Hotels lose staff hours to carrying small orders up to rooms, most of all at night.
We want to sell them an indoor delivery robot with a touchscreen and one locked compartment, which finds its own way to the guest.

1. Volume is 1,500 a year, for the middle of the market: cost matters, but so does reliability. We are a robot assembler. Work is by hand with ordinary tools, and moulds must pay back at this volume.
2. It carries 10 kg, takes a box 230 mm wide, 200 mm deep and 220 mm high, and keeps a spilled 0.4 litre drink off the electrics.
3. The compartment stays locked on the move, after an emergency stop and without power. It opens within 4 s, reaches nothing out into the corridor, and presses a trapped hand with 75 N at most.
4. It turns on the spot within a 550 mm circle, stands no higher than 1,080 mm and weighs at most 55 kg empty.
5. It travels at 1 m/s or more on carpet and stone, climbs 1:12 ramps loaded, holds there without power, and crosses 10 mm lift sills.
6. It works 8 hours on a charge, driving two thirds of the time, and recharges within 6 hours at our floor dock. The dock gives 29.4 V and 8 A through two sprung contacts, 100 and 130 mm above the floor, on the centre line of the robot's front.
7. It stops short of people and stair heads whichever way it moves, and talks to lifts and our servers over Wi-Fi or 4G.
8. A standing guest uses a screen of at least 7 inches, and can speak with the robot.
9. An emergency stop to ISO 13850, easy to find and strike, halts wheels and compartment.
10. One technician changes the battery with the robot standing.

# The design

**What the hotel asks of the machine**

I allow 50 kg for the robot, so it weighs 60 kg laden, or 589 N.

- 1:12 ramp: 589 × sin 4.8° = 49 N.
- Stop from 1.2 m/s in 0.45 m: 1.6 m/s², or 96 N.
- Sill: one drive wheel bottoms and takes half the weight, 294 N. The battery sees 3 g.
- People: 100 N leant on the screen or door, 50 N shoved at the head, 500 N from a trolley against the skirt.
- Energy: 53 W standing and 96 W driving (estimates) average 82 W.

**Choosing the layout**

| Question | Options | Decision |
|---|---|---|
| Turning | Drive axle at the rear, or in the middle | Middle. An axle 150 mm behind the centre of a 550 mm body sweeps 850 mm |
| Sills | Fixed or sprung drive wheels | Sprung. Front castors on a 10 mm sill lift the axle by 10 × 176/308 = 5.7 mm, and fixed tyres would hang free |
| Compartment door | Hinged, sliding down, or turning about the robot's axis | Turning. A hinged leaf reaches at least 230 mm into the corridor; a sliding one fills 220 mm below the sill, where the electronics go, and must be lifted each time |
| Strength | Load-bearing shells, or a frame | Frame. The shells then come off for service |
| Stop | Bare 30 mm mushroom, or a plate riding on it | Plate, about 146 x 50 mm: some seven times the area |

The body is a 500 mm barrel, 975 mm high. The battery and an 8 mm steel base plate of about 9 kg lie low. Electronics, door drive, bin and screen follow upward.

**Keeping the tyres on the floor**

Each 140 mm hub-motor wheel hangs on parallel cranks, with 12 mm of travel up and 14 mm down. The spring gives 79,000 × 2⁴/(8 × 19³ × 14) = 1.65 N/mm. Squeezed by 31 mm it pushes with 51 N, or 73 N at the wheel through the 100:70 crank. The hub's own 31 N brings each tyre to about 100 N. More would take load off the four castors, which steady the body.

| At the wheels | Needed | Available |
|---|---|---|
| Climbing 1:12 | 1.7 N m each | 5 N m rated, 10 peak |
| Backward grip at a friction of 0.6, where the sloping cranks unload the tyres | 49 N on 1:12; 96 N for a full stop | 200 × 0.6/(1 + 0.6 × tan 30°) = 89 N, so a laden stop may take 0.5 m |
| Holding without power | 49 N | 2 × 4/0.07 = 114 N from spring brakes, of which the tyres grip 89 N facing downhill |

A 12 mm roll bar joins the front cranks of both sides, so the wheels rise together and the body stands sideways on the 380 mm track. The castors are rated 75 kg each; even a pair carrying everything sees 30 kg apiece.

**A door that turns inside the barrel**

The leaf runs at 199 mm radius, between bin and shell, and turns 96°. Leaf and carrier weigh about 1 kg. On a ramp their weight asks less than 0.2 N m and starting about 0.1 N m, so friction decides. The worm motor gives 1.8 N m, or 8 N m at the door after 5:1 gears and losses.

The controller limits the door to 10 N m, or 50 N at the leaf. Behind that, an 830 N disc spring makes a slip clutch: at a friction of 0.2, 830 × 0.2 × 14.4 mm = 2.4 N m at the pinion, or 60 N at the leaf. The worm may lock when the door is pushed back, and then this clutch frees a hand. A spring throws the bolt and power draws it in. Two 6002 bearings carry the leaf's foot, and a bush guides its top.

**Finding and striking the stop**

The red plate sits in a yellow surround below the door. Two pins guide it in sleeves 50 mm long. At a friction of 0.2 they jam only beyond 50/(2 × 0.2) = 125 mm off centre, and the plate ends at 73. It pulls off to reach the reset, power button and brake release.

**Seeing the floor and the people**

The lidar looks through a slot round the front half. The front uprights therefore start above it, and cables cross its plane behind it. A depth camera looks 55° down and finds stairs at speed. Two sonars look ahead. Seven drop sensors cover creeping, turning and backing.

**Pieces, materials and processes**

| Pieces | Material | Process, and what it asks |
|---|---|---|
| Shells, cheeks, top cover, collar, base cover, bin, hatch, side strips | ABS | Moulded; draft, even walls, mostly 3 mm |
| Skirt halves; door and light arcs | PC-ABS; PC | Moulded; one mould makes both halves, one all six arcs |
| Pad carrier; spill tray; sonar sleeves | ABS V0; PP; TPU | Moulded |
| Base plate, lower deck, brackets, rails, cranks, strap, door carrier | S235 steel | Laser-cut, bent where needed; inner bend radius equals thickness |
| Battery bay, service panel, lidar plate, display clamps | DX51D | Laser-cut, some bent; no plating afterwards |
| Upper decks, head plate | 5052-H32, 3 mm | Laser-cut, mostly bent |
| Uprights | 6063-T6 profile, 20 x 20 | Sawn, drilled in a jig |
| Suspension bars, axle caps | 6061-T6 | Milled; bush seats reamed in one set-up |
| Posts, bearing housing, spacer | 6061-T6 | Turned |
| Roll bar | S235 | Turned, welded to its cranks |
| Spindle, clutch hub | 11SMnPb30 | Turned |
| Door wheel; pinion | Acetal; brass | Hobbed |
| Guide sleeves, door glides, tilt feet | Acetal | Turned |
| Suspension springs | Spring steel | Coiled |
| Charging pads | Brass, nickel plated | Sawn |
| Stop labels, gasket; camera window | PET, foam; acrylic | Die-cut; laser-cut |
| Three circuit boards | FR4 | Etched and placed |

**Battery, bought units and cables**

The dock's 29.4 V means seven cells in series. Eight hours ask 82 × 8/0.9 = 729 Wh. Six strings of 5 Ah give 756 Wh; five give 630 Wh and only 6.9 hours.

Hub motors, servo driver, computer, router, lidar, camera, touch panel, speakers, microphones and door motor are bought. Motor leads have a free loop at each suspension. Power stays in the base where it can, and the head's cables are tied to the front uprights.

**Building it and getting back in**

The base is built first: castors, tilt feet, running gear, battery bay, driver and power board. Then come lower deck, light ring, computer deck, door drive, bin, door and head plate. Shells follow, with their screws hidden under magnetic side strips. Battery, strap and skirt go on last. To change the pack, a technician takes out two skirt screws and two strap screws, unplugs the pack and the strap's drop sensor, and slides the pack out rearward.

**Check against the brief**

| Need | Verdict |
|---|---|
| 1 Price and tooling | Not costed: the 16 moulds and the bought units have to be priced before release. Hand tools do once suppliers press in nuts and bearings and weld the roll bar; door drive and suspension need a life test |
| 2 Load and box | Met: 10 kg, which at 3 g stresses the bin deck to 294 × 280/4/(200 × 3²/6) = 69 MPa, where it yields at 193; at least 253 mm wide, 230 deep for that box, 252 high at the mouth |
| 2 Spill | Met on the level: the tray holds about 0.57 litre. On a ramp or in a hard stop, to be tested: it overflows into the bin, whose walls are closed for 40 mm above the floor. Its four floor screws sit on rubber sealing washers, as their 5 mm holes would drip on the door drive |
| 3 Lock, reach | Reach met: the leaf turns at 199 mm, inside the body's 215. Lock met once the door is shut; if it is stopped or loses power while open, it stays open, and the buyer must be asked if that will do. A dead robot opens only after a charge, a battery change or with its shells off |
| 3 Opening time | Met: 96°/30°/s = 3.2 s, plus 0.1 s for the bolt |
| 3 Hand force | To be tested: 50 N driven, 60 N at the clutch, which depends on its friction |
| 4 Size, mass | Size met: 500 mm of 550, 975 mm of 1,080. Mass not shown: 50 kg estimated of 55, to be weighed |
| 5 Speed, ramps | Met: 1.2 m/s on the level. Uphill the front castors would lift at about 0.8 m/s² (an estimate), so the controller starts it at 0.4 m/s² at most. Downhill, grip leaves 89 − 49 = 40 N for a laden stop, about 1.1 m from full speed, so the controller holds it to 0.8 m/s there: 60 × 0.8²/(2 × 40) = 0.5 m |
| 5 Sills | To be tested, forward only: in reverse the sloping cranks unload the tyres, so it must turn round in the lift |
| 6 Running time | Not shown: 756 × 0.9/82 = 8.3 h on the estimated draws, about 7.1 h without a halt. The draws have to be measured; above 85 W on average, the pack must grow |
| 6 Recharge | To be tested: 27 Ah at a net 6 A takes 4.5 h, plus the taper. The pads match the dock: 100 and 130 mm up, on the front's centre line |
| 7 Stairs | To be tested. Ahead, the camera should see 1.5 m of floor. Astern, the sensor sees 72 mm beyond the castors; a stop from 0.2 m/s takes about 33 |
| 7 People | Ahead, to be tested: lidar and sonar must leave the 0.5 m of a laden stop. Missed astern: no range sensor or bumper. It backs only over floor just crossed, at 0.2 m/s and 50 N. Sonar must look astern too and halt it; its windows in the rear shell and its inputs on the control board have to be worked out, and its blind spots have to be tested |
| 7 Radio | Met by the bought router; reception to be tested |
| 8 Screen, voice | Met: 8.4 inch, two speakers, seven microphones |
| 9 Stop | Colours met. One contact cuts power to wheels and door and sets the brakes, the other cuts the driver's enable; whether that reaches performance level c, the least ISO 13850 asks, has to be worked out. Height missed: 434 mm, where ISO 13850 recommends at least 600. The door fills the space above, and most of the top is given to screen and sound. There is one stop, on the door side, so someone in front of the robot can't see it. A second stop must go on the top cover, in the free space right of the microphones, in sight and reach from all sides. Its wiring in series with the first, and the cable's way up past the bin, have to be worked out |
| 10 Battery | Met: four screws, three plugs and a 4.4 kg pack, with the robot on its wheels |

The main weakness left is a shove at the head. With the rear castors swung in, about 490 × 0.125 − 200 × 0.132 = 35 N m lifts a castor pair, which is 36 N at the top and short of the 50 N set above. Castors far enough out to bear that would leave no room for the skirt in the 550 mm circle, so three fixed feet under the base plate, one ahead and two astern, catch the robot as it tilts. They end 13 mm above the floor, 3 mm clear of a sill and 5 mm of the foot of a 1:12 ramp. The two astern touch down at 8°, 92 mm beyond the castors. With the centre of mass about 0.3 m up, 490 × (0.217 − 0.3 × sin 8°) = 86 N m then holds against a steady push of 88 N at the top; the one ahead holds against about 83 N. A shove also brings a swing: whether the robot then stays up under 50 N has to be tested.

The model that follows has neither the sonar astern nor the second stop yet, and the robot's release waits for both.

design.py (build123d, millimetres) builds the pieces and their assembly, and ends with product, the parts list, where each made piece names the folder of its shop programs. Its other words: bodies: what moves as one, the first standing still; joins: how the copies of a body hold; joints: a tree, each at 0 in the pose drawn; stops: copies that meet at the end of a range; loops: pins that close a linkage; couples: gears, screws, belts and cables; rolls: how it runs on the floor; springs: their two ends; order: each copy with the way it comes from, and how far; show: about six seconds of the product at work; along: threaded on before the wire is fixed; carries: the load of its use; yearly: how many are made in a year; spec: the ratings, loads, sizes and flows of such a product; drives: what moves each axis; tools: tool points with their payload; harnesses: wires and cables with their ends, holds and runs, cut to length. Part 1 of 4:

FILE: design.py
"""Hotel delivery robot: two sprung hub wheels, four castors, and a bin behind a door that turns about the upright axis.

The sensor face looks along -y and leads; the door looks along +y. Left and right are the robot's own: left is +x.
Shells, decks and brackets have their origin on the robot's axis at floor level.
"""

import contextlib
import functools
import math

from build123d import *


# ---- Skin ----
WALL, FRONT_WALL = 3, 3.5
SEAM = 0.3  # gap between two shells
SKIRT_SEAM = 1  # between the skirt's halves, whose edges scatter by 0.8
DRAFT, SHUT_OFF = 1, 4  # of walls, and of edges along which a mould's halves shut on each other
COVE, ROOT = WALL / 2, WALL / 4  # inside radii between two walls, and at the root of a rib
SKIRT_Z, BELLY_Z, RING_Z, BODY_Z, SILL_Z = 36, 158, 217, 241, 620
SKIRT_R, BASE_R, RING_R, BODY_R = 234.5, 250, 244, 240.5
FLANK = [(BODY_R, BODY_Z), (230, 300), (220, 410), (216, 550), (215, 690), (215.8, 800), (218.3, 910)]  # radius and height of the body's outline
SLOT_FLOOR, SLOT_ROOF, SLOT_END = 262, 300, -10  # lidar slot
NECKLINE = [(-245, 700), (-216, 724), (-200, 740), (-185, 764), (-171, 798), (-157, 834), (-140, 865), (-119, 887), (-95, 896), (-68, 895)]  # y, z of the shells' swept edge
BIB_LINE = [(139, 822), (143, 720), (150, 620), (160, 555), (174, 492), (190, 442), (204, 405), (224, 352), (250, 290)]
CORNER_Y, LIP_END = 112, -172  # where the cheek's top edge turns down, and where the front shell's lip ends
BIB_R = 204
CREASE_Z, CREASE_TILT = 879, 12  # plane between top cover and collar
CREASE_R, CREASE_Y = 212, -5
RIM_R, RIM_Y, BAND_H = 205, -4, 48
DOME_R, DOME_Z, DOME_TILT = 1600, 939.5, 13
PLINTH_W, PLINTH_Y, PLINTH_Z, SCREEN_TILT = 220, -1, 950, 7
SCREEN_W, SCREEN_H, SCREEN_Y = 173, 129, -89
CUT_APEX, CUT_CORNER, CUT_END, CUT_ROUND = 125, (92, 94), (200, 174), 9  # door cut-out in the top cover
DISH_AT, DISH_TILT, DISH_BLEND = (148, -60, 941.3), (9, 5.6), 2.5  # floor of a speaker field, and the blend round its rim
DISH = [(128, 30), (122, -140), (168, -92), (186, -20), (186, 30)]
GRILLE_D, GRILLE_PITCH = 2, 6
MIC_Y, MIC_R, MIC_D, RESET_AT = 60, 37, 2.4, (-102, 32)
COLLAR_LEAN = 3
COLLAR_EDGE = [(-240, 696), (-165, 699), (-110, 830), (-50, 870), (-50, 940), (-240, 940)]  # behind the front shell
POCKET_BACK, POCKET_ROOF, POCKET_FLOOR = (-146, 858), 35, 42  # y, z of the pocket's crease; slopes from it
POCKET_TOP_W, POCKET_LOW_W, POCKET_TOP_Z, POCKET_LOW_Z = 176, 134, 908, 800
WINDOW_W, WINDOW_H, WINDOW_UP, WINDOW_T = 122, 24, 46, 1.5
NOTCH_X, NOTCH_Z = 54, 901
SONAR_X, SONAR_Z, SONAR_PITCH, SONAR_D, SLEEVE_W, SLEEVE_H, SLEEVE_BORE, SLEEVE_SINK = 33, 781, 27, 16, 49, 22, 15.6, 19
STRIP_W, STRIP_H, STRIP_Z, STRIP_T = 38, 364, 590, 1.8
MAGNET, BOSS_D, STRIP_BOSS_ZS = (8, 3), 10.6, (470, 570, 720)
CHEEK_FOOT, FOOT_SIDE, TONGUE_Y, TONGUE_H, TONGUE_T = (170, 119, 612), 4, (26, 110), 5, 2.6  # what ties a cheek to the rear shell and the top cover
CHEEK_GATE_Z, GATE_RELIEF = 695, (8, 1)  # a cheek's gate, and the room for its vestige in the front shell's edge
FRONT_LAP_ZS, REAR_LAP_ZS, LAP_L, LAP_W, RIB_T = (310, 355, 400), (260, 319, 364, 409), 8, 7, 1.6  # tongues across the side seams
STUD_R, STUD_TURNS, FORK_Z, FORK_NOSE, FORK_SIDES = 212, (4, 46, 74), 246.7, 8, (14, 30)  # studs and forks that hold the rear shell's lower edge
HATCH_X, HATCH_CORNER_Z, HATCH_TOP, HATCH_LOW = 77, 451, 464, 410
LABEL_W, LABEL_GAP, LABEL_T, LABEL_GLUE = 20, 0.5, 0.25, 0.05  # the stop's yellow surround: width, distance from the hatch's opening, film and adhesive
PAD_W, PAD_H, PAD_L, PAD_ZS = 31, 6, 20, (100, 130)
SKIRT_SCREW_ZS, LUG_W, CARRIER_Y = (82, 164), 15, 230
SKIRT_LAP, SKIRT_LAP_ZS, SKIRT_RIB, SKIRT_RIB_XS = 8, ((55, 125, 180), (70, 140, 195)), (12, 1.6), (100, 160, 205)
ARCS, ARC_WALL, ARC_INNER_R, ARC_SCREW_R, ARC_SCREW_TURN, ARC_FOOT_D, STRIP_START = 6, 2.5, 222, 232, 15, 7, 91
ARC_COVE, ARC_STUB_HOLE = 2, 5  # the channel's inside radius; the hole in the lower deck under an arc's sprue
DOOR_R, DOOR_LOW, DOOR_SHOULDER, DOOR_ROUND, DOOR_TOP, DOOR_HALF, DOOR_SWING, DOOR_GAP = 199, 533, 884, 25, 895, 50, 96, 2.5

# ---- Base ----
PLATE_Z, PLATE_T, PLATE_R = 100, 8, 241  # thick enough to tap for the castors' M8
PLATE_TOP = PLATE_Z + PLATE_T
WELL_Y = 85  # the wheel wells' ends clear the cranks, also with the bump pads squeezed flat
CASTOR_X, CASTOR_Y, CASTOR_D, CASTOR_TRAIL, CASTOR_HOLES, CASTOR_PLATE_T = 70, 154, 75, 22, (61.5, 51.5), 2.5  # as far fore and aft as they can swivel inside the skirt and the drop sensors
TRACK, TYRE_D, TYRE_W, RIM_D, AXLE_D, AXLE_FLAT, AXLE_END = 380, 140, 45, 112, 15, 6.5, 112
AXLE_Z = TYRE_D / 2
BAR_X, BAR_T, EYE_R, PIVOT_D, BUSH_D = 140, 19.5, 10, 8, 10
PIVOT_HEAD_D, STUD_HOLE = 13, 6.1  # of the shoulder screws
CRANK, CRANK_LONG, CRANK_T, CRANK_GAP, CRANK_ANGLE, CRANK_SPAN, PIVOT_Z, TRAVEL = 70, 100, 4, 22, 30, 70, 100, (-14, 12)
ROLL_D, ROLL_L, ROLL_EYE_R = 12, 2 * (BAR_X - CRANK_T) - CRANK_GAP, 12
CAP_W, CAP_H, CAP_SCREW_Y = 44, 27, 15
DAMPER_TOP_Z, DAMPER_SEATS, SPRING_D, SPRING_WIRE, SPRING_COILS, SPRING_FREE = 194, (14, 21), 21, 2, 16, 105  # 100 N on each tyre, which grips on 10 degrees; the other 290 N steady the body on its castors
DAMPER_BORE, DAMPER_STROKE, BUMP_PAD_Y = 66, 40, -21
WEB_X, BRACKET_T, BRACKET_Y, BRACKET_FOOT_X, BRACKET_TOP_X = 108, 3, (-110, 80), 82, 168
FOOT_SCREWS, BAR_SCREW_YS, BRACKET_SCREWS = [(91, -68), (91, 68)], (-85, 0), [(158, -90), (158, 68)]
BATTERY, BATTERY_Y = (156, 164, 80), 121  # 7 x 6 cells of size 21700 and 5 Ah
BAY_T, BAY_Y, BAY_L, BAY_FOOT_X, BAY_HOLES, BAY_STOP = 2, 118, 60, 103, (188, 40), (80, 30)
STRAP_W, STRAP_Z, STRAP_SCREW_X, STRAP_THREAD = 80, (129, 169), 20, 11
STRAP_FACE_X, STRAP_FLANGE_X, STRAP_TONGUE_W, STRAP_LIFT = STRAP_W / 2 - 2 * WALL, 70, 16, 5
BATTERY_PAD, BATTERY_PAD_FITTED, SLIDE_TAPE = (90, 30, 5), 3.4, (50, 150, 1)
END_PAD, END_PAD_FITTED, END_PAD_XS = (36, 22, 6), 4, (20, 57)  # two at each end of the pack, which may be 1.5 longer or shorter
POST_AT, POST_D = (150, 128), 16
TILT_FEET, TILT_FOOT_D, TILT_FOOT_Z, TILT_FOOT_SEAT = [(0, -200), (32, 216), (-32, 216)], 16, 13, 53  # outside the castors' sweep and the drop sensors' view, and 3 above a sill
DRIVER, DRIVER_Y, DRIVER_HOLES = (140, 90, 30), -150, (130, 70)
DROP_R, DROP_TURNS, DROP_HOLES = 222, (14.5, 45, 140), 30  # from straight ahead to each side, all outside the castors' sweep
DROP_WINDOW, STERN_KNEE_Z, STERN_TILT, STERN_TAB, STERN_SEAT = (20, 12), 68, 35, (42, 37), 24  # the tab that aims the stern drop sensor under the skirt's edge
CARRIER_W, CARRIER_Z, CARRIER_FOOT_X, CARRIER_FOOT_Y, PAD_SCREW_X, PAD_THREAD, TERMINAL_HOLE = 68, (73, 173), 24, 214, 10, 9, 7.5

# ---- Frame ----
DECK_T, FLANGE_H, FLANGE_SCREW = 3, 27, 18
LOWER_Z, COMPUTER_Z, DOOR_DECK_Z, BIN_Z, TOP_Z, HEAD_Z = 214, 370, 535, 575, 875, 903  # upper faces of the decks
LOWER_R, DECK_X, DECK_FRONT, DECK_REAR = 240, 140, -125, 140
PROFILE, PROFILE_LIP, PROFILE_CORE, SLOT_DEPTH, TAP_DEPTH = 20, 1.6, 4.2, 6, 15  # 20 x 20 profile, slot 6
CROSS_D, FRAME_SCREW_L = 6.4, 25  # an M5 floats 0.7 each way in a cross hole; each deck lies on gauge bars while its screws are tightened
FOOT_HOLE, DECK_PLAY = 5.2, 0.3  # close holes locate the uprights' feet; the side uprights spring in onto a deck that passes between them with play
SIDE_AT, FRONT_AT, REAR_AT = (DECK_X + PROFILE / 2, 20), (75, DECK_FRONT - PROFILE / 2), (75, DECK_REAR + PROFILE / 2)
SIDE_SPAN, FRONT_SPAN, REAR_SPAN = (LOWER_Z, TOP_Z - DECK_T), (COMPUTER_Z - FLANGE_H, TOP_Z - DECK_T), (LOWER_Z, DOOR_DECK_Z - DECK_T)
RAIL_X, RAIL_T, RAIL_W, RAIL_KNEE, RAIL_TOP_XS, WING_Z, WING_SCREW_ZS = 210, 3, 34, 862, (198, 166), (425, 505), (440, 490)
SHELL_SCREW_Y, FRONT_SCREW_ZS, REAR_SCREW_ZS, CHEEK_SCREW_ZS, SHELL_SINK = 9, (440, 600, 750), (440, 600), (645, 750), 7.3
COLLAR_SCREW_Z = 712
COVER_SCREWS = [(-175, -55), (175, -55), (-80, -98), (80, -98)]
COVER_HOLE, COVER_SLOT = 3.6, 4.8  # ISO 273 coarse; the first two are slots, as their distance scatters by 0.8
HEAD_SCREWS = [(176, 0), (-176, 0), (-113, -142), (113, -142)]  # the first two also pass through the seam rails
INSERT = (6, 5, 8)  # M5 heat-set insert: hole, thread, length
HEAD_SPACERS = [(0, 0), (-72, -119), (72, -119), (-146, -12)]
GROMMET_HOLE, LOWER_GROMMETS, COMPUTER_GROMMETS = 30, [(0, 182), (-105, -150), (88, 16)], [(55, 104), (-55, 104)]
LIDAR_Y, LIDAR_W, LIDAR_BODY_H, LIDAR_H, LIDAR_HOLES, LIDAR_PLATE_HOLES = -185, 60, 52, 86, (44, 44), (84, 40)
LIDAR_LID_HOLES = (48, 48)
COMPUTER, COMPUTER_Y, COMPUTER_HOLES = (160, 110, 52), 0, (174, 80)
ROUTER, ROUTER_AT, ROUTER_HOLES = (80, 50, 24), (-72, -88), 92
FAN_W, FAN_H, FAN_HOLES = 60, 15, (50, 50)
PANEL, PANEL_Z, PANEL_T = (170, 64), 436, 3
PANEL_Y = DECK_REAR + PROFILE + PANEL_T
STOP_AT, MUSHROOM, BUTTONS_AT, DEBUG_AT, GUIDE_AT = (0, 434), (30, 27), [(-26, 448), (26, 448)], (33, 427), (52, 447)
GUIDE_PIN, GUIDE_PIN_END, GUIDE_BOSS_Y = (6, 80), 193, 177
GUIDE_BORE, GUIDE_D, GUIDE_L, GUIDE_FLANGE, GUIDE_THREAD, GUIDE_RELIEF = 6.2, 12, 50, (20, 2), (16, 1, 8), (14.6, 2)  # thread: diameter, pitch, length
BOARD_T, STANDOFF_H, MOUNT_H, FEET_T = 1.6, 10, 4.5, 2
POWER_BOARD, POWER_HOLES, POWER_Y = (150, 110), (110, 100), -25
CONTROL_BOARD, CONTROL_HOLES, CONTROL_Y = (140, 90), (130, 80), 60
HEAD_BOARD, HEAD_HOLES, HEAD_BOARD_AT = (90, 56), (80, 46), (-12, 630)
DISPLAY, DISPLAY_GASKET, CLAMP_X, CLAMP_W, CLAMP_T, CLAMP_YS = (196, 148, 14), 1, 62, 16, 1.5, (-176, -4)
GASKET_OUTSIDE, GASKET_INSIDE, GASKET_T = (194, 146, 3), (175, 131, 1), 1.5
SPEAKER_AT, SPEAKER_Z, SPEAKER_HOLES = (148, -58), 926, 33  # the outer screws end 1 short of the cover's skin
CAMERA, CAMERA_GAP, CAMERA_HOLES = (140, 28, 30), 6, 80

# ---- Bin and door drive ----
BIN_X, BIN_BACK, BIN_R, BIN_ROUND, BIN_WALL, BIN_DRAFT, BIN_TOP = 133, -104, 193, 30, 2.5, 0.75, TOP_Z - DECK_T - 1
BIN_SCREWS = [(x, y) for x in (-95, 95) for y in (-65, 105)]
BIN_SEAL = (9, 4.1, 1)  # washers that keep a spill out of the screws' holes
TRAY_H, TRAY_WALL, TRAY_LIFT, CUP_D, CUP_AT = 14, 2, 4, 72, (45, 115)
TRAY_RIBS, TRAY_RIB, TRAY_RIB_PITCH, TRAY_RIB_Y = 7, (1.2, 160), 37, -4
BIN_GATE, SPRUE_HOLE = (0, 15), 12  # the vestige of the bin's sprue hangs in a hole of its deck
MODULE, PINION_TEETH, WHEEL_TEETH, BACKLASH, WHEEL_Z, WHEEL_T = 1.5, 24, 120, 0.22, 546, 8
WHEEL_HOLES = (6, 55, 38)  # lightening holes: count, radius of their circle, diameter
CLUTCH_Z, CLUTCH_D, CLUTCH_H, CLUTCH_BORE_L, PINION_T, PINION_BORE = 536, 20, 9, 12, 10, 12
DISC_SPRING, DISC_FITTED = (25, 12.2, 0.9), 1.1  # DIN 2093 B, 1.6 high when free: 830 N
MOTOR_TURN, MOTOR_SHAFT, MOTOR_FLAT, MOTOR_BOSS, MOTOR_HOLES = 225, 8, 3, 13, [(x, y) for x in (-35, 13) for y in (-15, 15)]
BEARING_BORE, BEARING_D, BEARING_W, BEARING_SEAT = 15, 32, 9, 31.98  # 6002 in an N7 seat
HOUSING_D, HOUSING_L, HOUSING_FLANGE, HOUSING_FLANGE_T, HOUSING_PCD = 42, 44, 64, 5, 56  # the M4 clinch nuts need 6.9 to the edge of the deck's hole
SPINDLE_FLANGE, SPINDLE_FLANGE_T, SPINDLE_PCD, SPINDLE_PILOT, SPINDLE_L = 39, 5, 29, (14.96, 12), 49.5
HOUSING_BORE, SPACER_D, SPACER_BORE, WASHER = 28, 20, 16, (18, 6.4, 1.6)
ARM_T, ARM_W, ARM_TURN, BEAM_R, TAB_X, TAB_Y, TAB_W, TAB_LOW, TAB_SCREW_Z = 4, 36, 118, (166, 188), 80, 171, 18, 536, 542
STOP_R, STOP_D, STOP_H, SWITCH_L, SWITCH_GAP, DOOR_EYE_D = 115, PIVOT_D, HEAD_Z - DECK_T - TOP_Z, 40, 1.5, 9.9
SWITCH_R, SWITCH_LAP = 100, 2  # at a stop the arm's edge has just passed that switch's centre, so it signals in the last 2 degrees only
GLIDE_D, GLIDE_H, GLIDE_LEAD, GLIDE_SINK = 18, 21, 1.5, 12.2
BOLT_D, BOLT_STROKE, BOLT_NOSE = 6, 6, (12, 19)
LAMP, LAMP_X, LAMP_Y = (12, 160, 6), -20, -14
ARM_Z = WHEEL_Z + WHEEL_T

PITCH = {3: 0.5, 4: 0.7, 5: 0.8, 6: 1, 8: 1.25}
CLEAR = {3: 3.4, 4: 4.5, 5: 5.5, 6: 6.6}  # clearance holes
CLINCH = {4: (5.4, 7.9, 2), 5: (6.4, 8.7, 2)}  # clinch nuts: hole, body, height

UP, DOWN, AHEAD, ASTERN, LEFT, RIGHT = (0, 0, 1), (0, 0, -1), (0, -1, 0), (0, 1, 0), (1, 0, 0), (-1, 0, 0)
ON, UNDER = (Align.CENTER, Align.CENTER, Align.MIN), (Align.CENTER, Align.CENTER, Align.MAX)
SIDES = (1, -1)  # left, right


def sin(a):
    return math.sin(math.radians(a))


def cos(a):
    return math.cos(math.radians(a))


def tan(a):
    return math.tan(math.radians(a))


def polar(r, a):
    return r * cos(a), r * sin(a)


def grid(pitch, x=0, y=0):
    """The four corners of a hole pattern."""
    return [(x + i * pitch[0] / 2, y + j * pitch[1] / 2) for i in SIDES for j in SIDES]


def both(*points):
    """Points of the left side, then their twins on the right."""
    return [(s * p[0], *p[1:]) for s in SIDES for p in points]


def facing(at, way=UP, across=None):
    """A place whose z points that way."""
    return Plane(at, x_dir=across or ((0, 1, 0) if abs(tuple(way)[0]) > 0.9 else (1, 0, 0)), z_dir=way).location


def outline(points, plane=Plane.XY, radius=0):
    """A closed outline; a third number in a point rounds that corner, radius all others."""
    with BuildSketch(plane) as sketch:
        with BuildLine():
            Polyline(*[p[:2] for p in points], close=True)
        make_face()
        for p in points:
            if r := p[2] if len(p) > 2 else radius:
                fillet(sketch.vertices().sort_by_distance((p[0], p[1], 0))[0], r)
    return sketch.sketch


def turned(points):
    """A solid of revolution about z from (radius, z) corners."""
    with BuildPart() as solid:
        revolve(outline(points, Plane.XZ), Axis.Z)
    return solid.part


def across(points, x0=-300, x1=300, radius=0):
    """A (y, z) outline drawn out along x."""
    with BuildPart() as solid:
        extrude(outline(points, Plane.YZ.offset(x0), radius), x1 - x0, dir=(1, 0, 0))
    return solid.part


def block(x0, x1, y0, y1, z0, z1):
    return Solid.make_box(abs(x1 - x0), abs(y1 - y0), abs(z1 - z0), Plane((min(x0, x1), min(y0, y1), min(z0, z1))))


def peg(at, way, d, length, draft=0):
    """A round boss or bore from a point; with draft it widens on its way."""
    plane = Plane(at, z_dir=way)
    return Solid.make_cone(d / 2, d / 2 + length * tan(draft), length, plane) if draft else Solid.make_cylinder(d / 2, length, plane)


def folded(points, t, plane, width):
    """Sheet t thick to the left of a line of corners, bent with an inner radius of t; width lies evenly about the plane."""
    ways = [(Vector(b) - Vector(a)).normalized() for a, b in zip(points, points[1:])]
    near, far = [], []
    for p, u, v in zip(points, ways[:1] + ways, ways + ways[-1:]):
        turn, q = u.cross(v).Z, Vector(p) + Vector(-u.Y - v.Y, u.X + v.X) * t / (1 + u.dot(v))
        radii = (0, 0) if abs(turn) < 1e-6 else (2 * t, t) if turn > 0 else (t, 2 * t)
        near.append((*p, radii[0]))
        far.append((q.X, q.Y, radii[1]))
    with BuildPart() as solid:
        extrude(outline(near + far[::-1], plane), width / 2, both=True)
    return solid.part


@functools.cache
def tube(outside, inside, length):
    return turned([(inside / 2, 0), (outside / 2, 0), (outside / 2, length), (inside / 2, length)])


def tapped(at, way, d, depth):
    """A blind thread; its core hole goes three pitches deeper and ends in the drill's point."""
    r, floor = (d - PITCH[d]) / 2, depth + 3 * PITCH[d]
    return facing(at, way) * turned([(0, 0), (d / 2, 0), (d / 2, depth), (r, depth), (r, floor), (0, floor + r / tan(59))])


def bores(points, d, z, depth, way=DOWN):
    """Upright holes at (x, y) points, from height z."""
    return [peg((p[0], p[1], z), way, d, depth) for p in points]


def mirrored(points):
    """A closed outline from the corners of its left half."""
    return [*points, *[(-p[0], *p[1:]) for p in points[::-1] if p[0]]]


def sunk_hole(at, way, d, sink, depth):
    """A countersunk hole, sink across where it enters."""
    return facing(at, way) * turned([(0, -1), (sink / 2 + 1, -1), (d / 2, (sink - d) / 2), (d / 2, depth), (0, depth)])


# ================================ Skin ================================
# Each body is given at a depth under the outer face: 0 is the skin, WALL the room inside.

CREASE = Plane((0, 0, CREASE_Z), x_dir=(1, 0, 0), z_dir=(0, sin(CREASE_TILT), cos(CREASE_TILT)))
SCREEN = Plane((0, 0, PLINTH_Z), x_dir=(1, 0, 0), z_dir=(0, sin(SCREEN_TILT), cos(SCREEN_TILT)))
ROOF = Plane((0, POCKET_BACK[0] - WINDOW_UP * cos(POCKET_ROOF), POCKET_BACK[1] + WINDOW_UP * sin(POCKET_ROOF)), x_dir=(1, 0, 0), z_dir=(0, sin(POCKET_ROOF), cos(POCKET_ROOF)))
DOME_CENTRE = Vector(0, -DOME_R * sin(DOME_TILT), DOME_Z - DOME_R * cos(DOME_TILT))
MIC_WAY = Vector(0, MIC_Y - DOME_CENTRE.Y, math.sqrt(DOME_R**2 - (MIC_Y - DOME_CENTRE.Y) ** 2)).normalized()
MIC_SEAT = Plane(DOME_CENTRE + MIC_WAY * (DOME_R - WALL - 1.2), x_dir=(1, 0, 0), z_dir=MIC_WAY)
SLOT_MID, SLOT_ROUND = (SLOT_FLOOR + SLOT_ROOF) / 2, (SLOT_ROOF - SLOT_FLOOR) / 2


def crease_z(y):
    return CREASE_Z - y * tan(CREASE_TILT)


@functools.cache
def body_r(z):
    """The body's radius at that height."""
    return max(point.X for point, _ in barrel().find_intersection_points(Axis((0, 0, z), LEFT)))


def sonar_seat(side):
    """On the collar's face, looking out."""
    ahead = math.sqrt(CREASE_R**2 - SONAR_X**2)
    y = CREASE_Y - ahead
    way = Vector(side * SONAR_X, -ahead, -ahead * tan(COLLAR_LEAN))
    return Plane((side * SONAR_X, y + (crease_z(y) - SONAR_Z) * tan(COLLAR_LEAN), SONAR_Z), x_dir=(ahead, side * SONAR_X, 0), z_dir=way)


def shell_screws(y, heights, sides=SIDES):
    """Where the screws under the side strips enter the skin."""
    return [(s * math.sqrt(body_r(z) ** 2 - y**2), y, z) for s in sides for z in heights]


@functools.cache
def barrel(depth=0, seam=90):
    """The waisted body; its surface starts at the angle seam."""
    with BuildPart() as solid:
        for r, z in FLANK:
            with BuildSketch(Plane.XY.offset(z).rotated((0, 0, seam))):
                Circle(r - depth)
        loft()
    return solid.part


@functools.cache
def sweep_cut(depth=0):
    """All that lies under the swept edge, which is one curve seen from the side."""
    fall = Vector(cos(CREASE_TILT), -sin(CREASE_TILT))
    corner = (CORNER_Y, NECKLINE[-1][1] - (CORNER_Y - NECKLINE[-1][0]) * tan(CREASE_TILT))
    neck = Edge.make_spline([Vector(p) for p in NECKLINE], [(Vector(NECKLINE[1]) - Vector(NECKLINE[0])).normalized(), fall])
    bib = Edge.make_spline([Vector(p) for p in BIB_LINE])
    under = lambda p, way: Vector(p) + Vector(way.Y, -way.X) * depth
    with BuildPart() as solid:
        with BuildSketch(Plane.YZ):
            with BuildLine():
                front = Spline(*[under(p, neck.tangent_at(Vector(p))) for p in NECKLINE], tangents=(neck % 0, fall))
                back = Spline(*[under(p, bib.tangent_at(Vector(p))) for p in BIB_LINE])
                top = Line(front @ 1, under(corner, fall))
                Spline(top @ 1, back @ 0, tangents=(fall, back % 0))
                Polyline(back @ 1, (270, 200), (-270, 200), front @ 0)
            make_face()
        extrude(amount=270, both=True)
    return solid.part


def lidar_slot(depth=0):
    """The slot over the front half; its roof rises toward the front for draft."""
    y, r = SLOT_END - SLOT_ROUND, SLOT_ROUND + depth
    with BuildPart() as solid:
        with BuildSketch(Plane.YZ):
            with BuildLine():
                end = ThreePointArc((y, SLOT_MID - r), (y + r, SLOT_MID), (y + r * sin(0.6), SLOT_MID + r * cos(0.6)))
                Polyline(end @ 1, (y - 240, SLOT_MID + r + 240 * tan(0.6)), (y - 240, SLOT_MID - r), end @ 0)
            make_face()
        extrude(amount=270, both=True)
    return solid.part


def plan_circle(r, y, rise=0):
    """A face parallel to the crease that is round seen from above."""
    with BuildSketch(Plane((0, y, crease_z(y) + rise), x_dir=CREASE.y_dir, z_dir=CREASE.z_dir)) as sketch:
        Ellipse(r / cos(CREASE_TILT), r)
    return sketch.sketch


@functools.cache
def neck(depth=0, rise=0):
    """The collar's body, which leans forward up to the crease."""
    with BuildPart() as solid:
        extrude(plan_circle(CREASE_R - depth, CREASE_Y - rise * tan(COLLAR_LEAN), rise), 290, dir=(0, sin(COLLAR_LEAN), -cos(COLLAR_LEAN)))
    return solid.part


def screw_ribs(y, heights, sides=SIDES):
    """Two ribs under each shell screw's head, which bear on the seam rail."""
    way = 1 if y > 0 else -1
    return [across([(0, z + dz - 0.7), (way * 45, z + dz - 1.2), (way * 45, z + dz + 1.2), (0, z + dz + 0.7)], *sorted((s * RAIL_X, s * (RAIL_X + 12)))) & barrel(WALL / 2, -90 * way)
            for s in sides for z in heights for dz in (-2.7, 2.7)]


def shell_holes(y, heights, sides=SIDES):
    return [sunk_hole(p, (-math.copysign(1, p[0]), 0, 0), 3.4, SHELL_SINK, 8) for p in shell_screws(y, heights, sides)]


def level_rib(points, z):
    """A rib from its plan, RIB_T thick at its tip, which runs astern into a shell's wall."""
    tip, root = min(p[1] for p in points), max(p[1] for p in points)
    thin, thick = RIB_T / 2, RIB_T / 2 + (root - tip) * tan(0.55)
    with BuildPart() as rib:
        extrude(outline(points, Plane.XY.offset(z)), WALL, both=True)
        add(across([(tip, z - thin), (root, z - thick), (root, z + thick), (tip, z + thin)]), mode=Mode.INTERSECT)
        add(drum(body_r(z) - WALL / 2, z - WALL, z + WALL), mode=Mode.INTERSECT)
    return rib.part


def seam_laps(heights, wall):
    """Tongues with a lead-in that reach forward across both side seams, behind the next shell's wall. Each shell has them, so that neither can step in or out."""
    plan = [(-LAP_W, -LAP_L), (-1.5, -LAP_L), (-0.1, 3 - LAP_L), (0, SEAM / 2), (LAP_W, SEAM / 2), (LAP_W, 75), (-LAP_W - 1, 75)]
    return [level_rib([(s * (body_r(z + RIB_T / 2) - wall - SEAM / 2 + dx), y) for dx, y in plan], z) for s in SIDES for z in heights]


SHELL_STUDS = both(*[polar(STUD_R, a) for a in STUD_TURNS])


def shell_forks():
    """They slide round the heads of studs on the lower deck, which so takes a knock on the shells."""
    (inner, outer), jaw = FORK_SIDES, PIVOT_HEAD_D / 2 + 0.1
    plan = [(-inner - 1.5, 130, 0), (-inner, -FORK_NOSE, 0), *mirrored([(-jaw - 2, -FORK_NOSE, 0), (-jaw - 0.1, -2, 0), (-jaw, jaw, 5)]), (outer, -FORK_NOSE, 0), (outer + 1.5, 130, 0)]
    return [level_rib([(x + math.copysign(1, x) * dx, y + dy, r) for dx, dy, r in plan], FORK_Z) for x, y in SHELL_STUDS]


def seam_notches():
    """Half holes in the shells' edges, which locate the side strips' bosses."""
    return [peg((-300, 0, z), LEFT, BOSS_D + 0.8, 600) for z in STRIP_BOSS_ZS]


def gate_relief():
    """A notch in both edges of the front shell, under the side strips, which clears the vestiges of the cheeks' gates."""
    deep, low, high = SEAM / 2 + GATE_RELIEF[1], CHEEK_GATE_Z - GATE_RELIEF[0] / 2, CHEEK_GATE_Z + GATE_RELIEF[0] / 2
    return across([(0, low - deep), (-deep, low), (-deep, high), (0, high + deep)])


def hollow_boss(at, way, d=BOSS_D, magnet=False):
    """A tube that runs from its tip back to a skin, with or without a magnet's seat."""
    return peg(at, way, d, 50, 0.6) - [peg(at, way, d - 3.2, 50, -0.6), *[peg(at, way, MAGNET[0] + 0.1, MAGNET[1])] * magnet]


@functools.cache
def front_body(depth=0):
    with BuildPart() as solid:
        add(barrel(depth))
        add(sweep_cut(depth), mode=Mode.INTERSECT)
        add(lidar_slot(depth), mode=Mode.SUBTRACT)
        add(block(-270, 270, -270, depth - SEAM / 2, SLOT_MID + SEAM - depth, 950), mode=Mode.INTERSECT)
        if not depth:
            fillet([e for e in solid.edges() if e.bounding_box().min.Z > SILL_Z and abs(math.hypot((e @ 0.5).X, (e @ 0.5).Y) - body_r((e @ 0.5).Z)) < 0.1], 2)
    return solid.part


def make_front_shell(drilled=True):
    with BuildPart() as shell:
        add(front_body())
        with BuildPart(mode=Mode.SUBTRACT) as room:  # the room inside, less the slot's roof and a lip that closes on the collar
            add(barrel(FRONT_WALL))
            add(lidar_slot(FRONT_WALL), mode=Mode.SUBTRACT)
            fillet(room.edges(Select.NEW), FRONT_WALL / 2)
            add(block(-270, 270, -270, LIP_END, SILL_Z, 850) - sweep_cut(WALL) - neck(-SEAM), mode=Mode.SUBTRACT)
            fillet(room.edges(Select.NEW).sort_by(Axis.Z)[:2], FRONT_WALL / 2)
        add([rib & block(-270, 270, -270, -SEAM / 2, 0, 950) for rib in screw_ribs(-SHELL_SCREW_Y, FRONT_SCREW_ZS)])
        add(seam_laps(FRONT_LAP_ZS, WALL), rotation=(0, 0, 180))
        add([*seam_notches(), gate_relief()], mode=Mode.SUBTRACT)
        if drilled:
            add(shell_holes(-SHELL_SCREW_Y, FRONT_SCREW_ZS), mode=Mode.SUBTRACT)
    return shell.part


def hatch_prism(gap=0, slit=0, end=BIB_R + 0.5):
    """The smile-shaped hatch, drawn out along y; the slit over it takes a fingernail."""
    with BuildPart() as solid:
        with BuildSketch(Plane.XZ.offset(-170)) as smile:
            with BuildLine():
                for z in (HATCH_TOP - slit, HATCH_LOW):
                    ThreePointArc((-HATCH_X, HATCH_CORNER_Z), (0, z), (HATCH_X, HATCH_CORNER_Z))
            make_face()
            fillet(smile.vertices(), 5)
            if gap:
                offset(amount=-gap)
        extrude(amount=end - 170, dir=ASTERN)
    return solid.part


def drum(r, z0, z1):
    """An upright cylinder whose surface starts at the front."""
    return Solid.make_cylinder(r, z1 - z0, Plane((0, 0, z0), x_dir=AHEAD, z_dir=UP))


@functools.cache
def jacket(depth=0):
    """The rear half of the body, under the swept edge."""
    with BuildPart() as solid:
        add(barrel(depth, -90))
        add(sweep_cut(depth), mode=Mode.INTERSECT)
        add(block(-270, 270, SEAM / 2 - depth, 270, 0, 950), mode=Mode.INTERSECT)
        swept = [e for e in solid.edges().filter_by(GeomType.BSPLINE) if (e @ 0.5).Y > 1]
        if depth:
            fillet([e for e in swept if (e @ 0.5).Z > BODY_Z + 1], COVE)
        else:
            fillet(swept, 2)
    return solid.part


@functools.cache
def rear_body(depth=0):
    with BuildPart() as solid:
        add(jacket(depth))
        add(drum(BIB_R - depth, 330, 700))
        add(block(-270, 270, SEAM / 2 - depth, 270, 0, SILL_Z + depth), mode=Mode.INTERSECT)
        if not depth:
            fillet([e for e in solid.edges() if abs(math.hypot((e @ 0.5).X, (e @ 0.5).Y) - BIB_R) < 0.01 and (e @ 0.5).Z < SILL_Z - 1], COVE)
    return solid.part


def make_rear_shell(drilled=True):
    with BuildPart() as shell:
        add(rear_body())
        add(rear_body(WALL), mode=Mode.SUBTRACT)
        add([hatch_prism(), *seam_notches()], mode=Mode.SUBTRACT)
        for at in both(CHEEK_FOOT):  # bosses for the cheeks' feet
            add(peg(at, ASTERN, 6, 20, DRAFT) & barrel(WALL / 2, -90))
            add(peg(at, ASTERN, 2.35, 7.5, -0.6), mode=Mode.SUBTRACT)
        add([rib & block(-270, 270, SEAM / 2, 270, 0, 950) for rib in screw_ribs(SHELL_SCREW_Y, REAR_SCREW_ZS)])
        add([*seam_laps(REAR_LAP_ZS[:1], WALL), *seam_laps(REAR_LAP_ZS[1:], FRONT_WALL)])  # the lowest tongues lie behind the base cover
        add(shell_forks())
        fillet(shell.edges(Select.NEW), ROOT)
        if drilled:
            add(shell_holes(SHELL_SCREW_Y, REAR_SCREW_ZS), mode=Mode.SUBTRACT)
    return shell.part


@functools.cache
def cheek_body(depth=0):
    with BuildPart() as solid:
        add(jacket(depth))
        add(drum(BIB_R + 0.5 - depth, 800, 900) & across([(90, 800), (137, 800), (137, crease_z(137) - SEAM), (90, crease_z(90) - SEAM)]))  # door frame behind the round corner
        add(block(100, 270, -9, 270, SILL_Z + SEAM - depth, 950), mode=Mode.INTERSECT)
    return solid.part


def cheek_tongue():
    """Stands on the ledge, inside the top cover's rim, which so holds the cheek in."""
    r, (front, rear) = CREASE_R - WALL - SEAM / 2, TONGUE_Y
    with BuildPart() as tongue:
        for radii, mode in (((r, r - 1), Mode.ADD), ((r - TONGUE_T, r - TONGUE_T + 0.2), Mode.SUBTRACT)):
            loft([plan_circle(radius, CREASE_Y, rise) for radius, rise in zip(radii, (-1, TONGUE_H))], ruled=True, mode=mode)
        add(across([(front, 840), (rear, 840), (rear - 2, 900), (front + 2, 900)], 0), mode=Mode.INTERSECT)
    return tongue.part


def cheek_foot():
    """A cored bracket beside the door jamb, with a tab that hangs inside the rear shell."""
    (x, y, z), low = CHEEK_FOOT, SILL_Z + SEAM

    def section(run):
        side, grow = -FOOT_SIDE - run * tan(SHUT_OFF), run * tan(0.6)
        corners = ((side, -grow), (12, -grow), (12, 2.2 + grow), (grow - 2, 2.2 + grow), (grow - 2, 12 - grow), (12, 12 - grow), (12, 14 + grow), (side, 14 + grow))
        return outline([(x + dx, low + dz) for dx, dz in corners], Plane.XZ.offset(WALL - y - run))

    with BuildPart() as foot:
        loft([section(0), section(22)], ruled=True)
        add(cheek_body(1) & block(0, 270, 0, 270, low, 950), mode=Mode.INTERSECT)
        add(block(x - FOOT_SIDE, x + 12, y - WALL, y, z - 5, low + 1) & barrel(WALL + SEAM, -90))
        add(peg(CHEEK_FOOT, AHEAD, CLEAR[3], WALL), mode=Mode.SUBTRACT)
    return foot.part


@functools.cache
def make_left_cheek(drilled=True):
    with BuildPart() as cheek:
        add(cheek_body())
        with BuildPart(mode=Mode.SUBTRACT) as room:  # the room inside, under the ledge
            add(barrel(WALL, -90) & sweep_cut(WALL) & block(100, 270, -9, 270, SILL_Z - WALL, 950))
            add(CREASE.location * block(-300, 300, -300, 300, -SEAM - WALL, 50), mode=Mode.SUBTRACT)
            fillet([e for e in room.edges() if (e @ 0.5).Y > 1 and (e @ 0.5).Z > SILL_Z and math.hypot((e @ 0.5).X, (e @ 0.5).Y) > RAIL_X], COVE)
        add([drum(DOOR_R + DOOR_GAP, 600, 900), *seam_notches()], mode=Mode.SUBTRACT)
        extrude(plan_circle(CREASE_R + SEAM, CREASE_Y, -SEAM), 20, dir=UP, mode=Mode.SUBTRACT)  # a ledge of full wall under the top cover
        extrude(outline([(DOOR_R - 5, 0), (RAIL_X, 0), (RAIL_X - 1, RAIL_W / 2 + 1), (DOOR_R - 5, RAIL_W / 2 + 1)], Plane.XY.offset(RAIL_KNEE)), 30, dir=UP, mode=Mode.SUBTRACT)  # way for the seam rail
        add([cheek_tongue(), cheek_foot()])
        add([rib & block(-270, 270, SEAM / 2, 270, 0, 950) for rib in screw_ribs(SHELL_SCREW_Y, CHEEK_SCREW_ZS, (1,))])
        if drilled:
            add(shell_holes(SHELL_SCREW_Y, CHEEK_SCREW_ZS, (1,)), mode=Mode.SUBTRACT)
    return cheek.part


def make_right_cheek(drilled=True):
    with BuildPart() as cheek:
        add(make_left_cheek(drilled))
        mirror(about=Plane.YZ, mode=Mode.REPLACE)
    return cheek.part


def make_side_strip():
    """Covers the shell screws. Its bosses pass between the shells, and their magnets hold on the steel rail."""
    with BuildPart() as strip:
        with BuildSketch(Plane.YZ.offset(RAIL_X)):
            with Locations((0, STRIP_Z)):
                SlotOverall(STRIP_H, STRIP_W, rotation=90)
        extrude(amount=20)
        add(barrel(-STRIP_T), mode=Mode.INTERSECT)
        add(barrel(-0.05), mode=Mode.SUBTRACT)
        add([hollow_boss((RAIL_X, 0, z), LEFT, magnet=True) & barrel(-STRIP_T / 2) for z in STRIP_BOSS_ZS])
    return strip.part


STOP_CROWN = Vector(STOP_AT[0], PANEL_Y + MUSHROOM[1], STOP_AT[1])


def make_hatch():
    """The emergency stop's actuator, a red strike plate in a yellow surround: it rides on the mushroom, so that a hand, knee or foot on it trips the stop.

    Two steel pins guide it in acetal sleeves 50 long, which would jam only under a push 125 off centre; the plate ends at 73.
    Only its magnet touches the mushroom. It pulls off that to reset the stop and to reach the buttons.
    """
    with BuildPart() as hatch:
        add(hatch_prism(0.8, 2))
        add(drum(BIB_R, 380, 500), mode=Mode.INTERSECT)
        add(drum(BIB_R - 2.5, 380, 500), mode=Mode.SUBTRACT)
        seats = [peg((x, GUIDE_BOSS_Y, z), ASTERN, BOSS_D, 30, 0.6) - peg((x, GUIDE_BOSS_Y, z), ASTERN, GUIDE_PIN[0] + 0.35, 30, -0.55) for x, z in both(GUIDE_AT)]
        add([boss & drum(BIB_R - 1, 380, 500) for boss in (*seats, hollow_boss(STOP_CROWN, ASTERN, magnet=True))])
    return hatch.part


def label_field(seat):
    """What the stop's yellow surround covers of a face. It is parted at the crease under the hatch, so that each label is curved one way only and lies smooth."""
    return (seat & hatch_prism(-LABEL_GAP - LABEL_W, end=BASE_R)) - hatch_prism(-LABEL_GAP, end=BASE_R)


def make_upper_stop_label():
    """Yellow film on the round wall over the hatch. It is printed with the emergency stop's symbol (IEC 60417-5638) and legend."""
    wall = drum(BIB_R + LABEL_GLUE, HATCH_CORNER_Z, SILL_Z).faces().filter_by(GeomType.CYLINDER)[0]
    field = label_field(wall) - sweep_cut(-LABEL_GLUE - LABEL_T)
    with BuildPart() as label:
        thicken(field, LABEL_T)
    return label.part


def make_lower_stop_label():
    """Yellow film on the swept ledge under and beside the hatch."""
    curve = sweep_cut(-LABEL_GLUE).faces().sort_by(Axis.X)[0].edges().sort_by_distance((0, BIB_R, HATCH_LOW))[0]
    ledge = Face.extrude(curve, (-2 * curve.center().X, 0, 0))
    field = label_field(ledge) - drum(BIB_R + LABEL_GLUE + LABEL_T, BODY_Z, SILL_Z)
    with BuildPart() as label:
        thicken(field, LABEL_T)
    return label.part


def make_guide_sleeve():
    """A nut holds it in the service panel; z = 0 is the face that bears there."""
    (flange, high), (d, pitch, threaded), (relief, wide), r = GUIDE_FLANGE, GUIDE_THREAD, GUIDE_RELIEF, GUIDE_D / 2
    with BuildPart() as sleeve:
        add(turned([(0, high), (flange / 2, high), (flange / 2, 0), (relief / 2, 0), (relief / 2, -wide), (d / 2, -wide), (d / 2, pitch - threaded), (d / 2 - pitch, -threaded), (r, -threaded),
                    (r, high - GUIDE_L + 0.5), (r - 0.5, high - GUIDE_L), (0, high - GUIDE_L)]))
        add(sunk_hole((0, 0, high), DOWN, GUIDE_BORE, GUIDE_BORE + 2, GUIDE_L), mode=Mode.SUBTRACT)
    return sleeve.part


@functools.cache
def base_cover_body(depth=0):
    with BuildPart() as solid:
        add(barrel(depth))
        add(block(-270, 270, -270, depth - SEAM / 2, 0, SLOT_MID + depth), mode=Mode.INTERSECT)
        add(lidar_slot(depth), mode=Mode.SUBTRACT)
        fillet([e for e in solid.edges() if (e @ 0.5).Y < SLOT_END - 1 and SLOT_FLOOR - depth - 1 < (e @ 0.5).Z and math.hypot((e @ 0.5).X, (e @ 0.5).Y) > RAIL_X], COVE if depth else 2.5)
        add([peg((x, y, LOWER_Z + WALL - depth), UP, 10 + 1.4 * depth, 55, DRAFT) for x, y in COVER_SCREWS], mode=Mode.SUBTRACT)  # screw wells
    return solid.part


def make_base_cover():
    with BuildPart() as cover:
        add(base_cover_body())
        add(base_cover_body(WALL), mode=Mode.SUBTRACT)
        add([peg((x, y, LOWER_Z), UP, 14.6, SLOT_FLOOR - LOWER_Z - 1, DRAFT) for x, y in COVER_SCREWS])
        fillet(cover.edges(Select.NEW).filter_by_position(Axis.Z, SLOT_FLOOR - WALL - 0.1, SLOT_FLOOR - WALL + 0.1), ROOT)
        add([peg((x, y, LOWER_Z + WALL), UP, 10, 55, DRAFT) for x, y in COVER_SCREWS], mode=Mode.SUBTRACT)
        with BuildSketch(Plane.XY.offset(LOWER_Z)):
            with Locations(*COVER_SCREWS[:2]):
                SlotOverall(COVER_SLOT, COVER_HOLE)
            with Locations(*COVER_SCREWS[2:]):
                Circle(COVER_HOLE / 2)
        extrude(amount=WALL, mode=Mode.SUBTRACT)
        with BuildSketch(Plane.XY.offset(SLOT_FLOOR)):
            with Locations((0, LIDAR_Y)):
                RectangleRounded(LIDAR_W + 5, LIDAR_W + 5, 5)
        extrude(amount=-2 * WALL, mode=Mode.SUBTRACT)
    return cover.part

def make_light_arc():
    """An opal channel whose inner wall carries the LED strip, on two feet with the sprue's stub between them; the ring is six of them."""
    floor, span = RING_Z + ARC_WALL, 360 / ARCS - 0.15
    with BuildPart() as arc:
        revolve(outline([(ARC_INNER_R - 2.4, RING_Z + SEAM), (RING_R - 1, RING_Z + SEAM), (BODY_R + 1, BODY_Z - SEAM), (BODY_R - 1, BODY_Z - SEAM), (BODY_R - 1.2, floor, ARC_COVE), (ARC_INNER_R + 0.2, floor, ARC_COVE),
                         (ARC_INNER_R, BODY_Z - 4), (ARC_INNER_R - 2, BODY_Z - 4)], Plane.XZ.rotated((0, 0, -span / 2))), Axis.Z, span)
        screws = [polar(ARC_SCREW_R, s * ARC_SCREW_TURN) for s in SIDES]
        add([peg((*at, LOWER_Z), UP, d, floor - LOWER_Z - 1, DRAFT) for spots, d in ((screws, ARC_FOOT_D), ([(ARC_SCREW_R, 0)], 3.4)) for at in spots])
        add([peg((*at, LOWER_Z), UP, CLEAR[3], floor - LOWER_Z, DRAFT) for at in screws], mode=Mode.SUBTRACT)
    return arc.part


@functools.cache
def skirt_body(depth=0):
    with BuildPart() as solid:
        with BuildSketch(Plane.YZ):
            with BuildLine():
                TangentArc((BASE_R - depth, BELLY_Z), (SKIRT_R - depth, SKIRT_Z), tangent=(0, -1))
                TangentArc((BASE_R - depth, BELLY_Z), (RING_R - depth, RING_Z), tangent=(0, 1))
                Polyline((RING_R - depth, RING_Z), (0, RING_Z), (0, SKIRT_Z), (SKIRT_R - depth, SKIRT_Z))
            make_face()
        revolve(axis=Axis.Z)
        add(block(-270, 270, -270, depth - SKIRT_SEAM / 2, 0, BODY_Z), mode=Mode.INTERSECT)
    return solid.part


ARC_TURNS = [360 / ARCS * (k + 0.5) for k in range(ARCS)]
ARC_SCREWS = [polar(ARC_SCREW_R, a + s * ARC_SCREW_TURN) for a in ARC_TURNS for s in SIDES]


def skirt_rib(x, tip, z):
    """A level rib that runs forward from its tip into the skirt's wall."""
    with BuildPart() as rib:
        with BuildSketch(Plane.XZ.offset(-tip)):
            with Locations((x, z)):
                Rectangle(*SKIRT_RIB)
        extrude(amount=80, taper=-0.55)
    return rib.part


def make_skirt_half():
    room = (skirt_body(1) & block(-270, 270, -270, -SKIRT_SEAM / 2, 0, BODY_Z)) + Rot(0, 0, 180) * skirt_body(WALL + SEAM)
    with BuildPart() as skirt:
        add(skirt_body())
        add(skirt_body(WALL), mode=Mode.SUBTRACT)
        for s, heights in zip(SIDES, SKIRT_LAP_ZS):  # at both seams each half reaches behind the other
            for z in heights:
                wall = max(point.X for point, _ in skirt_body(WALL).find_intersection_points(Axis((0, 0, z), LEFT)))
                add(skirt_rib(s * wall, SKIRT_LAP, z) & room)
        for x in (s * x for s in SIDES for x in SKIRT_RIB_XS):  # ribs that pass a knock to the base plate's edge
            add((skirt_rib(x, 12 - math.sqrt(PLATE_R**2 - x**2), PLATE_Z + PLATE_T / 2) & room) - drum(PLATE_R + SEAM, 0, BODY_Z))
        for x, y in (p for p in ARC_SCREWS if p[1] < 0):  # forks that slide under the light ring, round its feet
            tip, root = y + LUG_W / 2, -math.sqrt(LOWER_R**2 - (abs(x) - LUG_W / 2) ** 2)
            with BuildPart():
                extrude(outline([(x + dx, at) for dx, at in mirrored([(LUG_W / 2, tip), (LUG_W / 2 + 1, tip - 70)])]), RING_Z, dir=UP)
                add(across([(tip, RING_Z), *[(at, LOWER_Z + (at - root) * tan(0.55)) for at in (tip, tip - 70)], (tip - 70, RING_Z)]), mode=Mode.INTERSECT)
                add(skirt_body(1), mode=Mode.INTERSECT)
            jaw = ARC_FOOT_D / 2 + 0.3
            extrude(outline([(x + dx, at, r) for dx, at, r in mirrored([(jaw + 0.6, tip + 1, 0), (jaw, y - jaw - 0.7, 2)])], Plane.XY.offset(RING_Z)), WALL + 1, dir=DOWN, mode=Mode.SUBTRACT)
        for z in SKIRT_SCREW_ZS:  # screw wells
            add(peg((0, -CARRIER_Y, z), AHEAD, 13, 30, DRAFT) & skirt_body(1))
            add([peg((0, -CARRIER_Y - WALL, z), AHEAD, 8.6, 30, DRAFT), peg((0, -CARRIER_Y, z), AHEAD, 4.5, WALL)], mode=Mode.SUBTRACT)
        with BuildSketch(Plane.XZ.offset(CARRIER_Y)):
            with Locations(*[(0, z) for z in PAD_ZS]):
                RectangleRounded(PAD_W + 2, PAD_H + 1.6, 1)
        extrude(amount=30, mode=Mode.SUBTRACT)
    return skirt.part


@functools.cache
def pocket(depth=0):
    """The camera pocket: a wedge between roof and floor, with splayed sides."""
    y, z = POCKET_BACK
    half, middle = (POCKET_ROOF + POCKET_FLOOR) / 2, (POCKET_FLOOR - POCKET_ROOF) / 2
    y, z = y + depth / sin(half) * cos(middle), z + depth / sin(half) * sin(middle)
    width = lambda at: (POCKET_LOW_W + (POCKET_TOP_W - POCKET_LOW_W) * (at - POCKET_LOW_Z) / (POCKET_TOP_Z - POCKET_LOW_Z)) / 2 + depth
    with BuildPart() as solid:
        add(across([(y, z), (y - 100, z + 100 * tan(POCKET_ROOF)), (y - 100, z - 100 * tan(POCKET_FLOOR))], -120, 120))
        for s in SIDES:
            split(bisect_by=Plane((s * width(z), -198, z), z_dir=(s, tan(10), width(z) - width(z + 1))), keep=Keep.BOTTOM)
        fillet([e for e in solid.edges() if (e @ 0.5).Y > y - 99], 4 + depth)
    return solid.part


@functools.cache
def collar_body(depth=0):
    with BuildPart() as solid:
        add(neck(depth, depth - SEAM))
        add(pocket(depth), mode=Mode.SUBTRACT)
        fillet(solid.edges(Select.NEW), COVE if depth else 2.5)
    return solid.part


def make_collar():
    back = FRONT_AT[1] - PROFILE / 2
    with BuildPart() as collar:
        add(collar_body())
        add(collar_body(WALL), mode=Mode.SUBTRACT)
        add(across(COLLAR_EDGE), mode=Mode.INTERSECT)
        for s in SIDES:
            at = (s * FRONT_AT[0], back, COLLAR_SCREW_Z)  # screw well to the upright
            add(peg(at, AHEAD, 15, 70, DRAFT) & neck(1))
            add([peg(Vector(at) + Vector(AHEAD) * WALL, AHEAD, 10.5, 70, DRAFT), peg(at, AHEAD, 5.5, WALL)], mode=Mode.SUBTRACT)
            with BuildSketch(sonar_seat(s).offset(-5.5)):  # flat seat for a sonar sleeve
                SlotOverall(SLEEVE_W + 9, SLEEVE_H + 8)
            add(extrude(amount=6, dir=AHEAD, mode=Mode.PRIVATE) & neck(1))
            with BuildSketch(sonar_seat(s).offset(-3)):
                SlotOverall(SLEEVE_W + 1.2, SLEEVE_H + 0.8)
            extrude(amount=8, dir=AHEAD, both=True, mode=Mode.SUBTRACT)
            with BuildSketch(ROOF.offset(1.2)):  # notch in the roof's lip
                with Locations((s * NOTCH_X, (ROOF.origin.Z - NOTCH_Z) / sin(POCKET_ROOF))):
                    RectangleRounded(11, 9, 2)
            extrude(amount=20, dir=AHEAD, mode=Mode.SUBTRACT)
        with BuildSketch(ROOF):
            SlotOverall(WINDOW_W, WINDOW_H)
        extrude(amount=8, dir=AHEAD, both=True, mode=Mode.SUBTRACT)
    return collar.part


def make_camera_window():
    with BuildPart() as window:
        with BuildSketch():
            SlotOverall(WINDOW_W + 10, WINDOW_H + 10)
        extrude(amount=WINDOW_T)
    return window.part


def make_sonar_sleeve():
    """Holds two transducers; z = 0 is the collar's face."""
    with BuildPart() as sleeve:
        with BuildSketch(Plane.XY.offset(-7.5)):
            SlotOverall(SLEEVE_W + 8, SLEEVE_H + 7)
        extrude(amount=2)
        with BuildSketch(Plane.XY.offset(-5.5)):
            SlotOverall(SLEEVE_W, SLEEVE_H)
        extrude(amount=5, taper=DRAFT)
        add([sunk_hole(at, DOWN, SLEEVE_BORE, SLEEVE_SINK, 8) for at in both((SONAR_PITCH / 2, 0, -0.5))], mode=Mode.SUBTRACT)
        with BuildSketch(Plane.XY.offset(-7.5)):  # cored out from behind
            Rectangle(SONAR_PITCH - 8, SLEEVE_H - 4)
            with GridLocations(SONAR_PITCH, 0, 2, 1):
                Circle(SONAR_D / 2 + 2.5, mode=Mode.SUBTRACT)
        extrude(amount=4.5, taper=DRAFT, mode=Mode.SUBTRACT)
    return sleeve.part


@functools.cache
def door_drum(depth=0, lean=0):
    """What the door's leaf sweeps; with lean it widens from its round shoulder downward."""
    low, high = DOOR_LOW - abs(depth), DOOR_SHOULDER - depth
    r = lambda z: DOOR_R - depth + (DOOR_SHOULDER - DOOR_ROUND + WALL - z) * tan(lean)
    return Rot(0, 0, -90) * turned([(0, low), (r(low), low), (r(high), high, DOOR_ROUND - depth), (CUT_APEX - 5, DOOR_TOP - 2 - depth), (0, DOOR_TOP - depth)])


def door_sector():
    """The share of the drum that the leaf takes."""
    x, y = polar(300, 90 - DOOR_HALF)
    with BuildPart() as solid:
        extrude(outline([(14, 12), (x, y), (0, 400), (-x, y), (-14, 12)]), 950, dir=UP)
    return solid.part


def make_door(drilled=True):
    with BuildPart() as door:
        add(door_drum())
        add(door_drum(WALL), mode=Mode.SUBTRACT)
        add(door_sector(), mode=Mode.INTERSECT)
        extrude(outline([(12, -12, 10), (13, 16), (-13, 16), (-12, -12, 10)], Plane.XY.offset(DOOR_TOP)), WALL, dir=DOWN)  # pivot eye
        for at in both((TAB_X, TAB_Y, TAB_SCREW_Z)):  # screw wells under the sill
            add(peg(at, ASTERN, 13, 30, DRAFT) & door_drum(1))
            add([peg(Vector(at) + Vector(ASTERN) * WALL, ASTERN, 8.6, 30, DRAFT), peg(at, ASTERN, 4.5, WALL)], mode=Mode.SUBTRACT)
        if drilled:
            add(peg((0, 0, DOOR_TOP), DOWN, DOOR_EYE_D, 5), mode=Mode.SUBTRACT)
    return door.part


def dish_floor(side):
    return Plane((side * DISH_AT[0], *DISH_AT[1:]), z_dir=(side * tan(DISH_TILT[1]), tan(DISH_TILT[0]), 1))


def dish(side, depth):
    """The sunk speaker field, deepest at the front."""
    floor = dish_floor(side).offset(-depth)
    spot = lambda x, y: floor.to_local_coords(Vector(x, y, floor.origin.Z - (Vector(x, y, floor.origin.Z) - floor.origin).dot(floor.z_dir) / floor.z_dir.Z))
    corners = [tuple(spot(side * x, y))[:2] + (r,) for (x, y), r in zip(DISH, (8, 10, 70, 90, 8))]
    with BuildPart() as solid:
        for rise in (0, 6 + depth):
            with BuildSketch(floor.offset(rise)):
                add(outline(corners))
                offset(amount=0.1 + rise + 0.4 * depth)
        loft(ruled=True)
    return solid.part


def door_cut(depth):
    """The door's opening in the top cover, with draft."""
    with BuildPart() as solid:
        for z, flare in ((830, 0.1), (930, 2)):
            with BuildSketch(Plane.XY.offset(z)) as plan:
                with BuildLine():
                    ThreePointArc(*both(CUT_CORNER)[:1], (0, CUT_APEX), *both(CUT_CORNER)[1:])
                    Polyline(CUT_CORNER, CUT_END, (0, 400), both(CUT_END)[1], both(CUT_CORNER)[1])
                make_face()
                fillet(plan.vertices().sort_by(Axis.Y)[:2], 16)
                offset(amount=flare + depth)
        loft(ruled=True)
    return solid.part


@functools.cache
def top_body(depth=0):
    lean = (CREASE_R - RIM_R) / BAND_H
    with BuildPart() as solid:
        with BuildSketch(Plane(DOME_CENTRE, x_dir=(0, 0, -1), z_dir=(0, 1, 0))):  # the dome
            Circle(DOME_R - depth)
            split(bisect_by=Plane.YZ)
        revolve(axis=Axis(DOME_CENTRE, (1, 0, 0)))
        add(block(-250, 250, -250, CUT_END[1] - 10, 835, 1100), mode=Mode.INTERSECT)
        add([dish(s, depth) for s in SIDES], mode=Mode.SUBTRACT)
        fillet(solid.edges(Select.NEW), COVE if depth else DISH_BLEND)
        with BuildPart() as plinth:  # the raised screen surround
            with BuildSketch(SCREEN.offset(-depth - 22)):
                with Locations((0, PLINTH_Y - 150)):
                    RectangleRounded(PLINTH_W + 26 - 1.2 * depth, 326 - 1.2 * depth, 24 - 0.6 * depth)
            extrude(amount=22, taper=30)
            fillet(plinth.faces().sort_by(Axis((0, 0, 0), SCREEN.z_dir))[-1].edges(), 4.5 - depth)
        if not depth:
            fillet([e for e in solid.edges(Select.NEW) if (e @ 0.5).Y > -249], 4)
        add(door_cut(depth), mode=Mode.SUBTRACT)
        fillet([e for e in solid.edges(Select.NEW) if (e @ 0.5 - DOME_CENTRE).length > DOME_R - depth - 1], CUT_ROUND - depth)
        loft([plan_circle(CREASE_R - depth - lean * h, CREASE_Y + (RIM_Y - CREASE_Y) * h / BAND_H, h) for h in (-depth, 90)], ruled=True, mode=Mode.INTERSECT)
        band = max(solid.faces().filter_by(GeomType.BSPLINE), key=lambda f: f.area)
        fillet([e for e in band.edges() if CREASE.to_local_coords(e @ 0.5).Z > 5], COVE if depth else 3)
    return solid.part


def grille():
    """Speaker holes of the left field, in staggered rows."""
    spots = [(129 + GRILLE_PITCH * i * cos(30), -8 - GRILLE_PITCH * (j + i % 2 / 2)) for i in range(10) for j in range(18)]
    return [(x, y) for x, y in spots if math.hypot(x, y) < 181]


MIC_HOLES = [(0, MIC_Y), *[(MIC_R * sin(a), MIC_Y + MIC_R * cos(a)) for a in range(0, 360, 60)]]
DISPLAY_SEAT = Plane(SCREEN.from_local_coords((0, SCREEN_Y, -WALL - DISPLAY_GASKET)), x_dir=(1, 0, 0), z_dir=SCREEN.z_dir)
CLAMP_KNEES = [tuple(DISPLAY_SEAT.from_local_coords((0, s * (DISPLAY[1] / 2 + 1), -DISPLAY[2])))[1:] for s in (-1, 1)]  # y, z where a clamp leaves the display's back
CLAMP_SCREWS = [(s * CLAMP_X, y, knee[1]) for s in SIDES for y, knee in zip(CLAMP_YS, CLAMP_KNEES)]
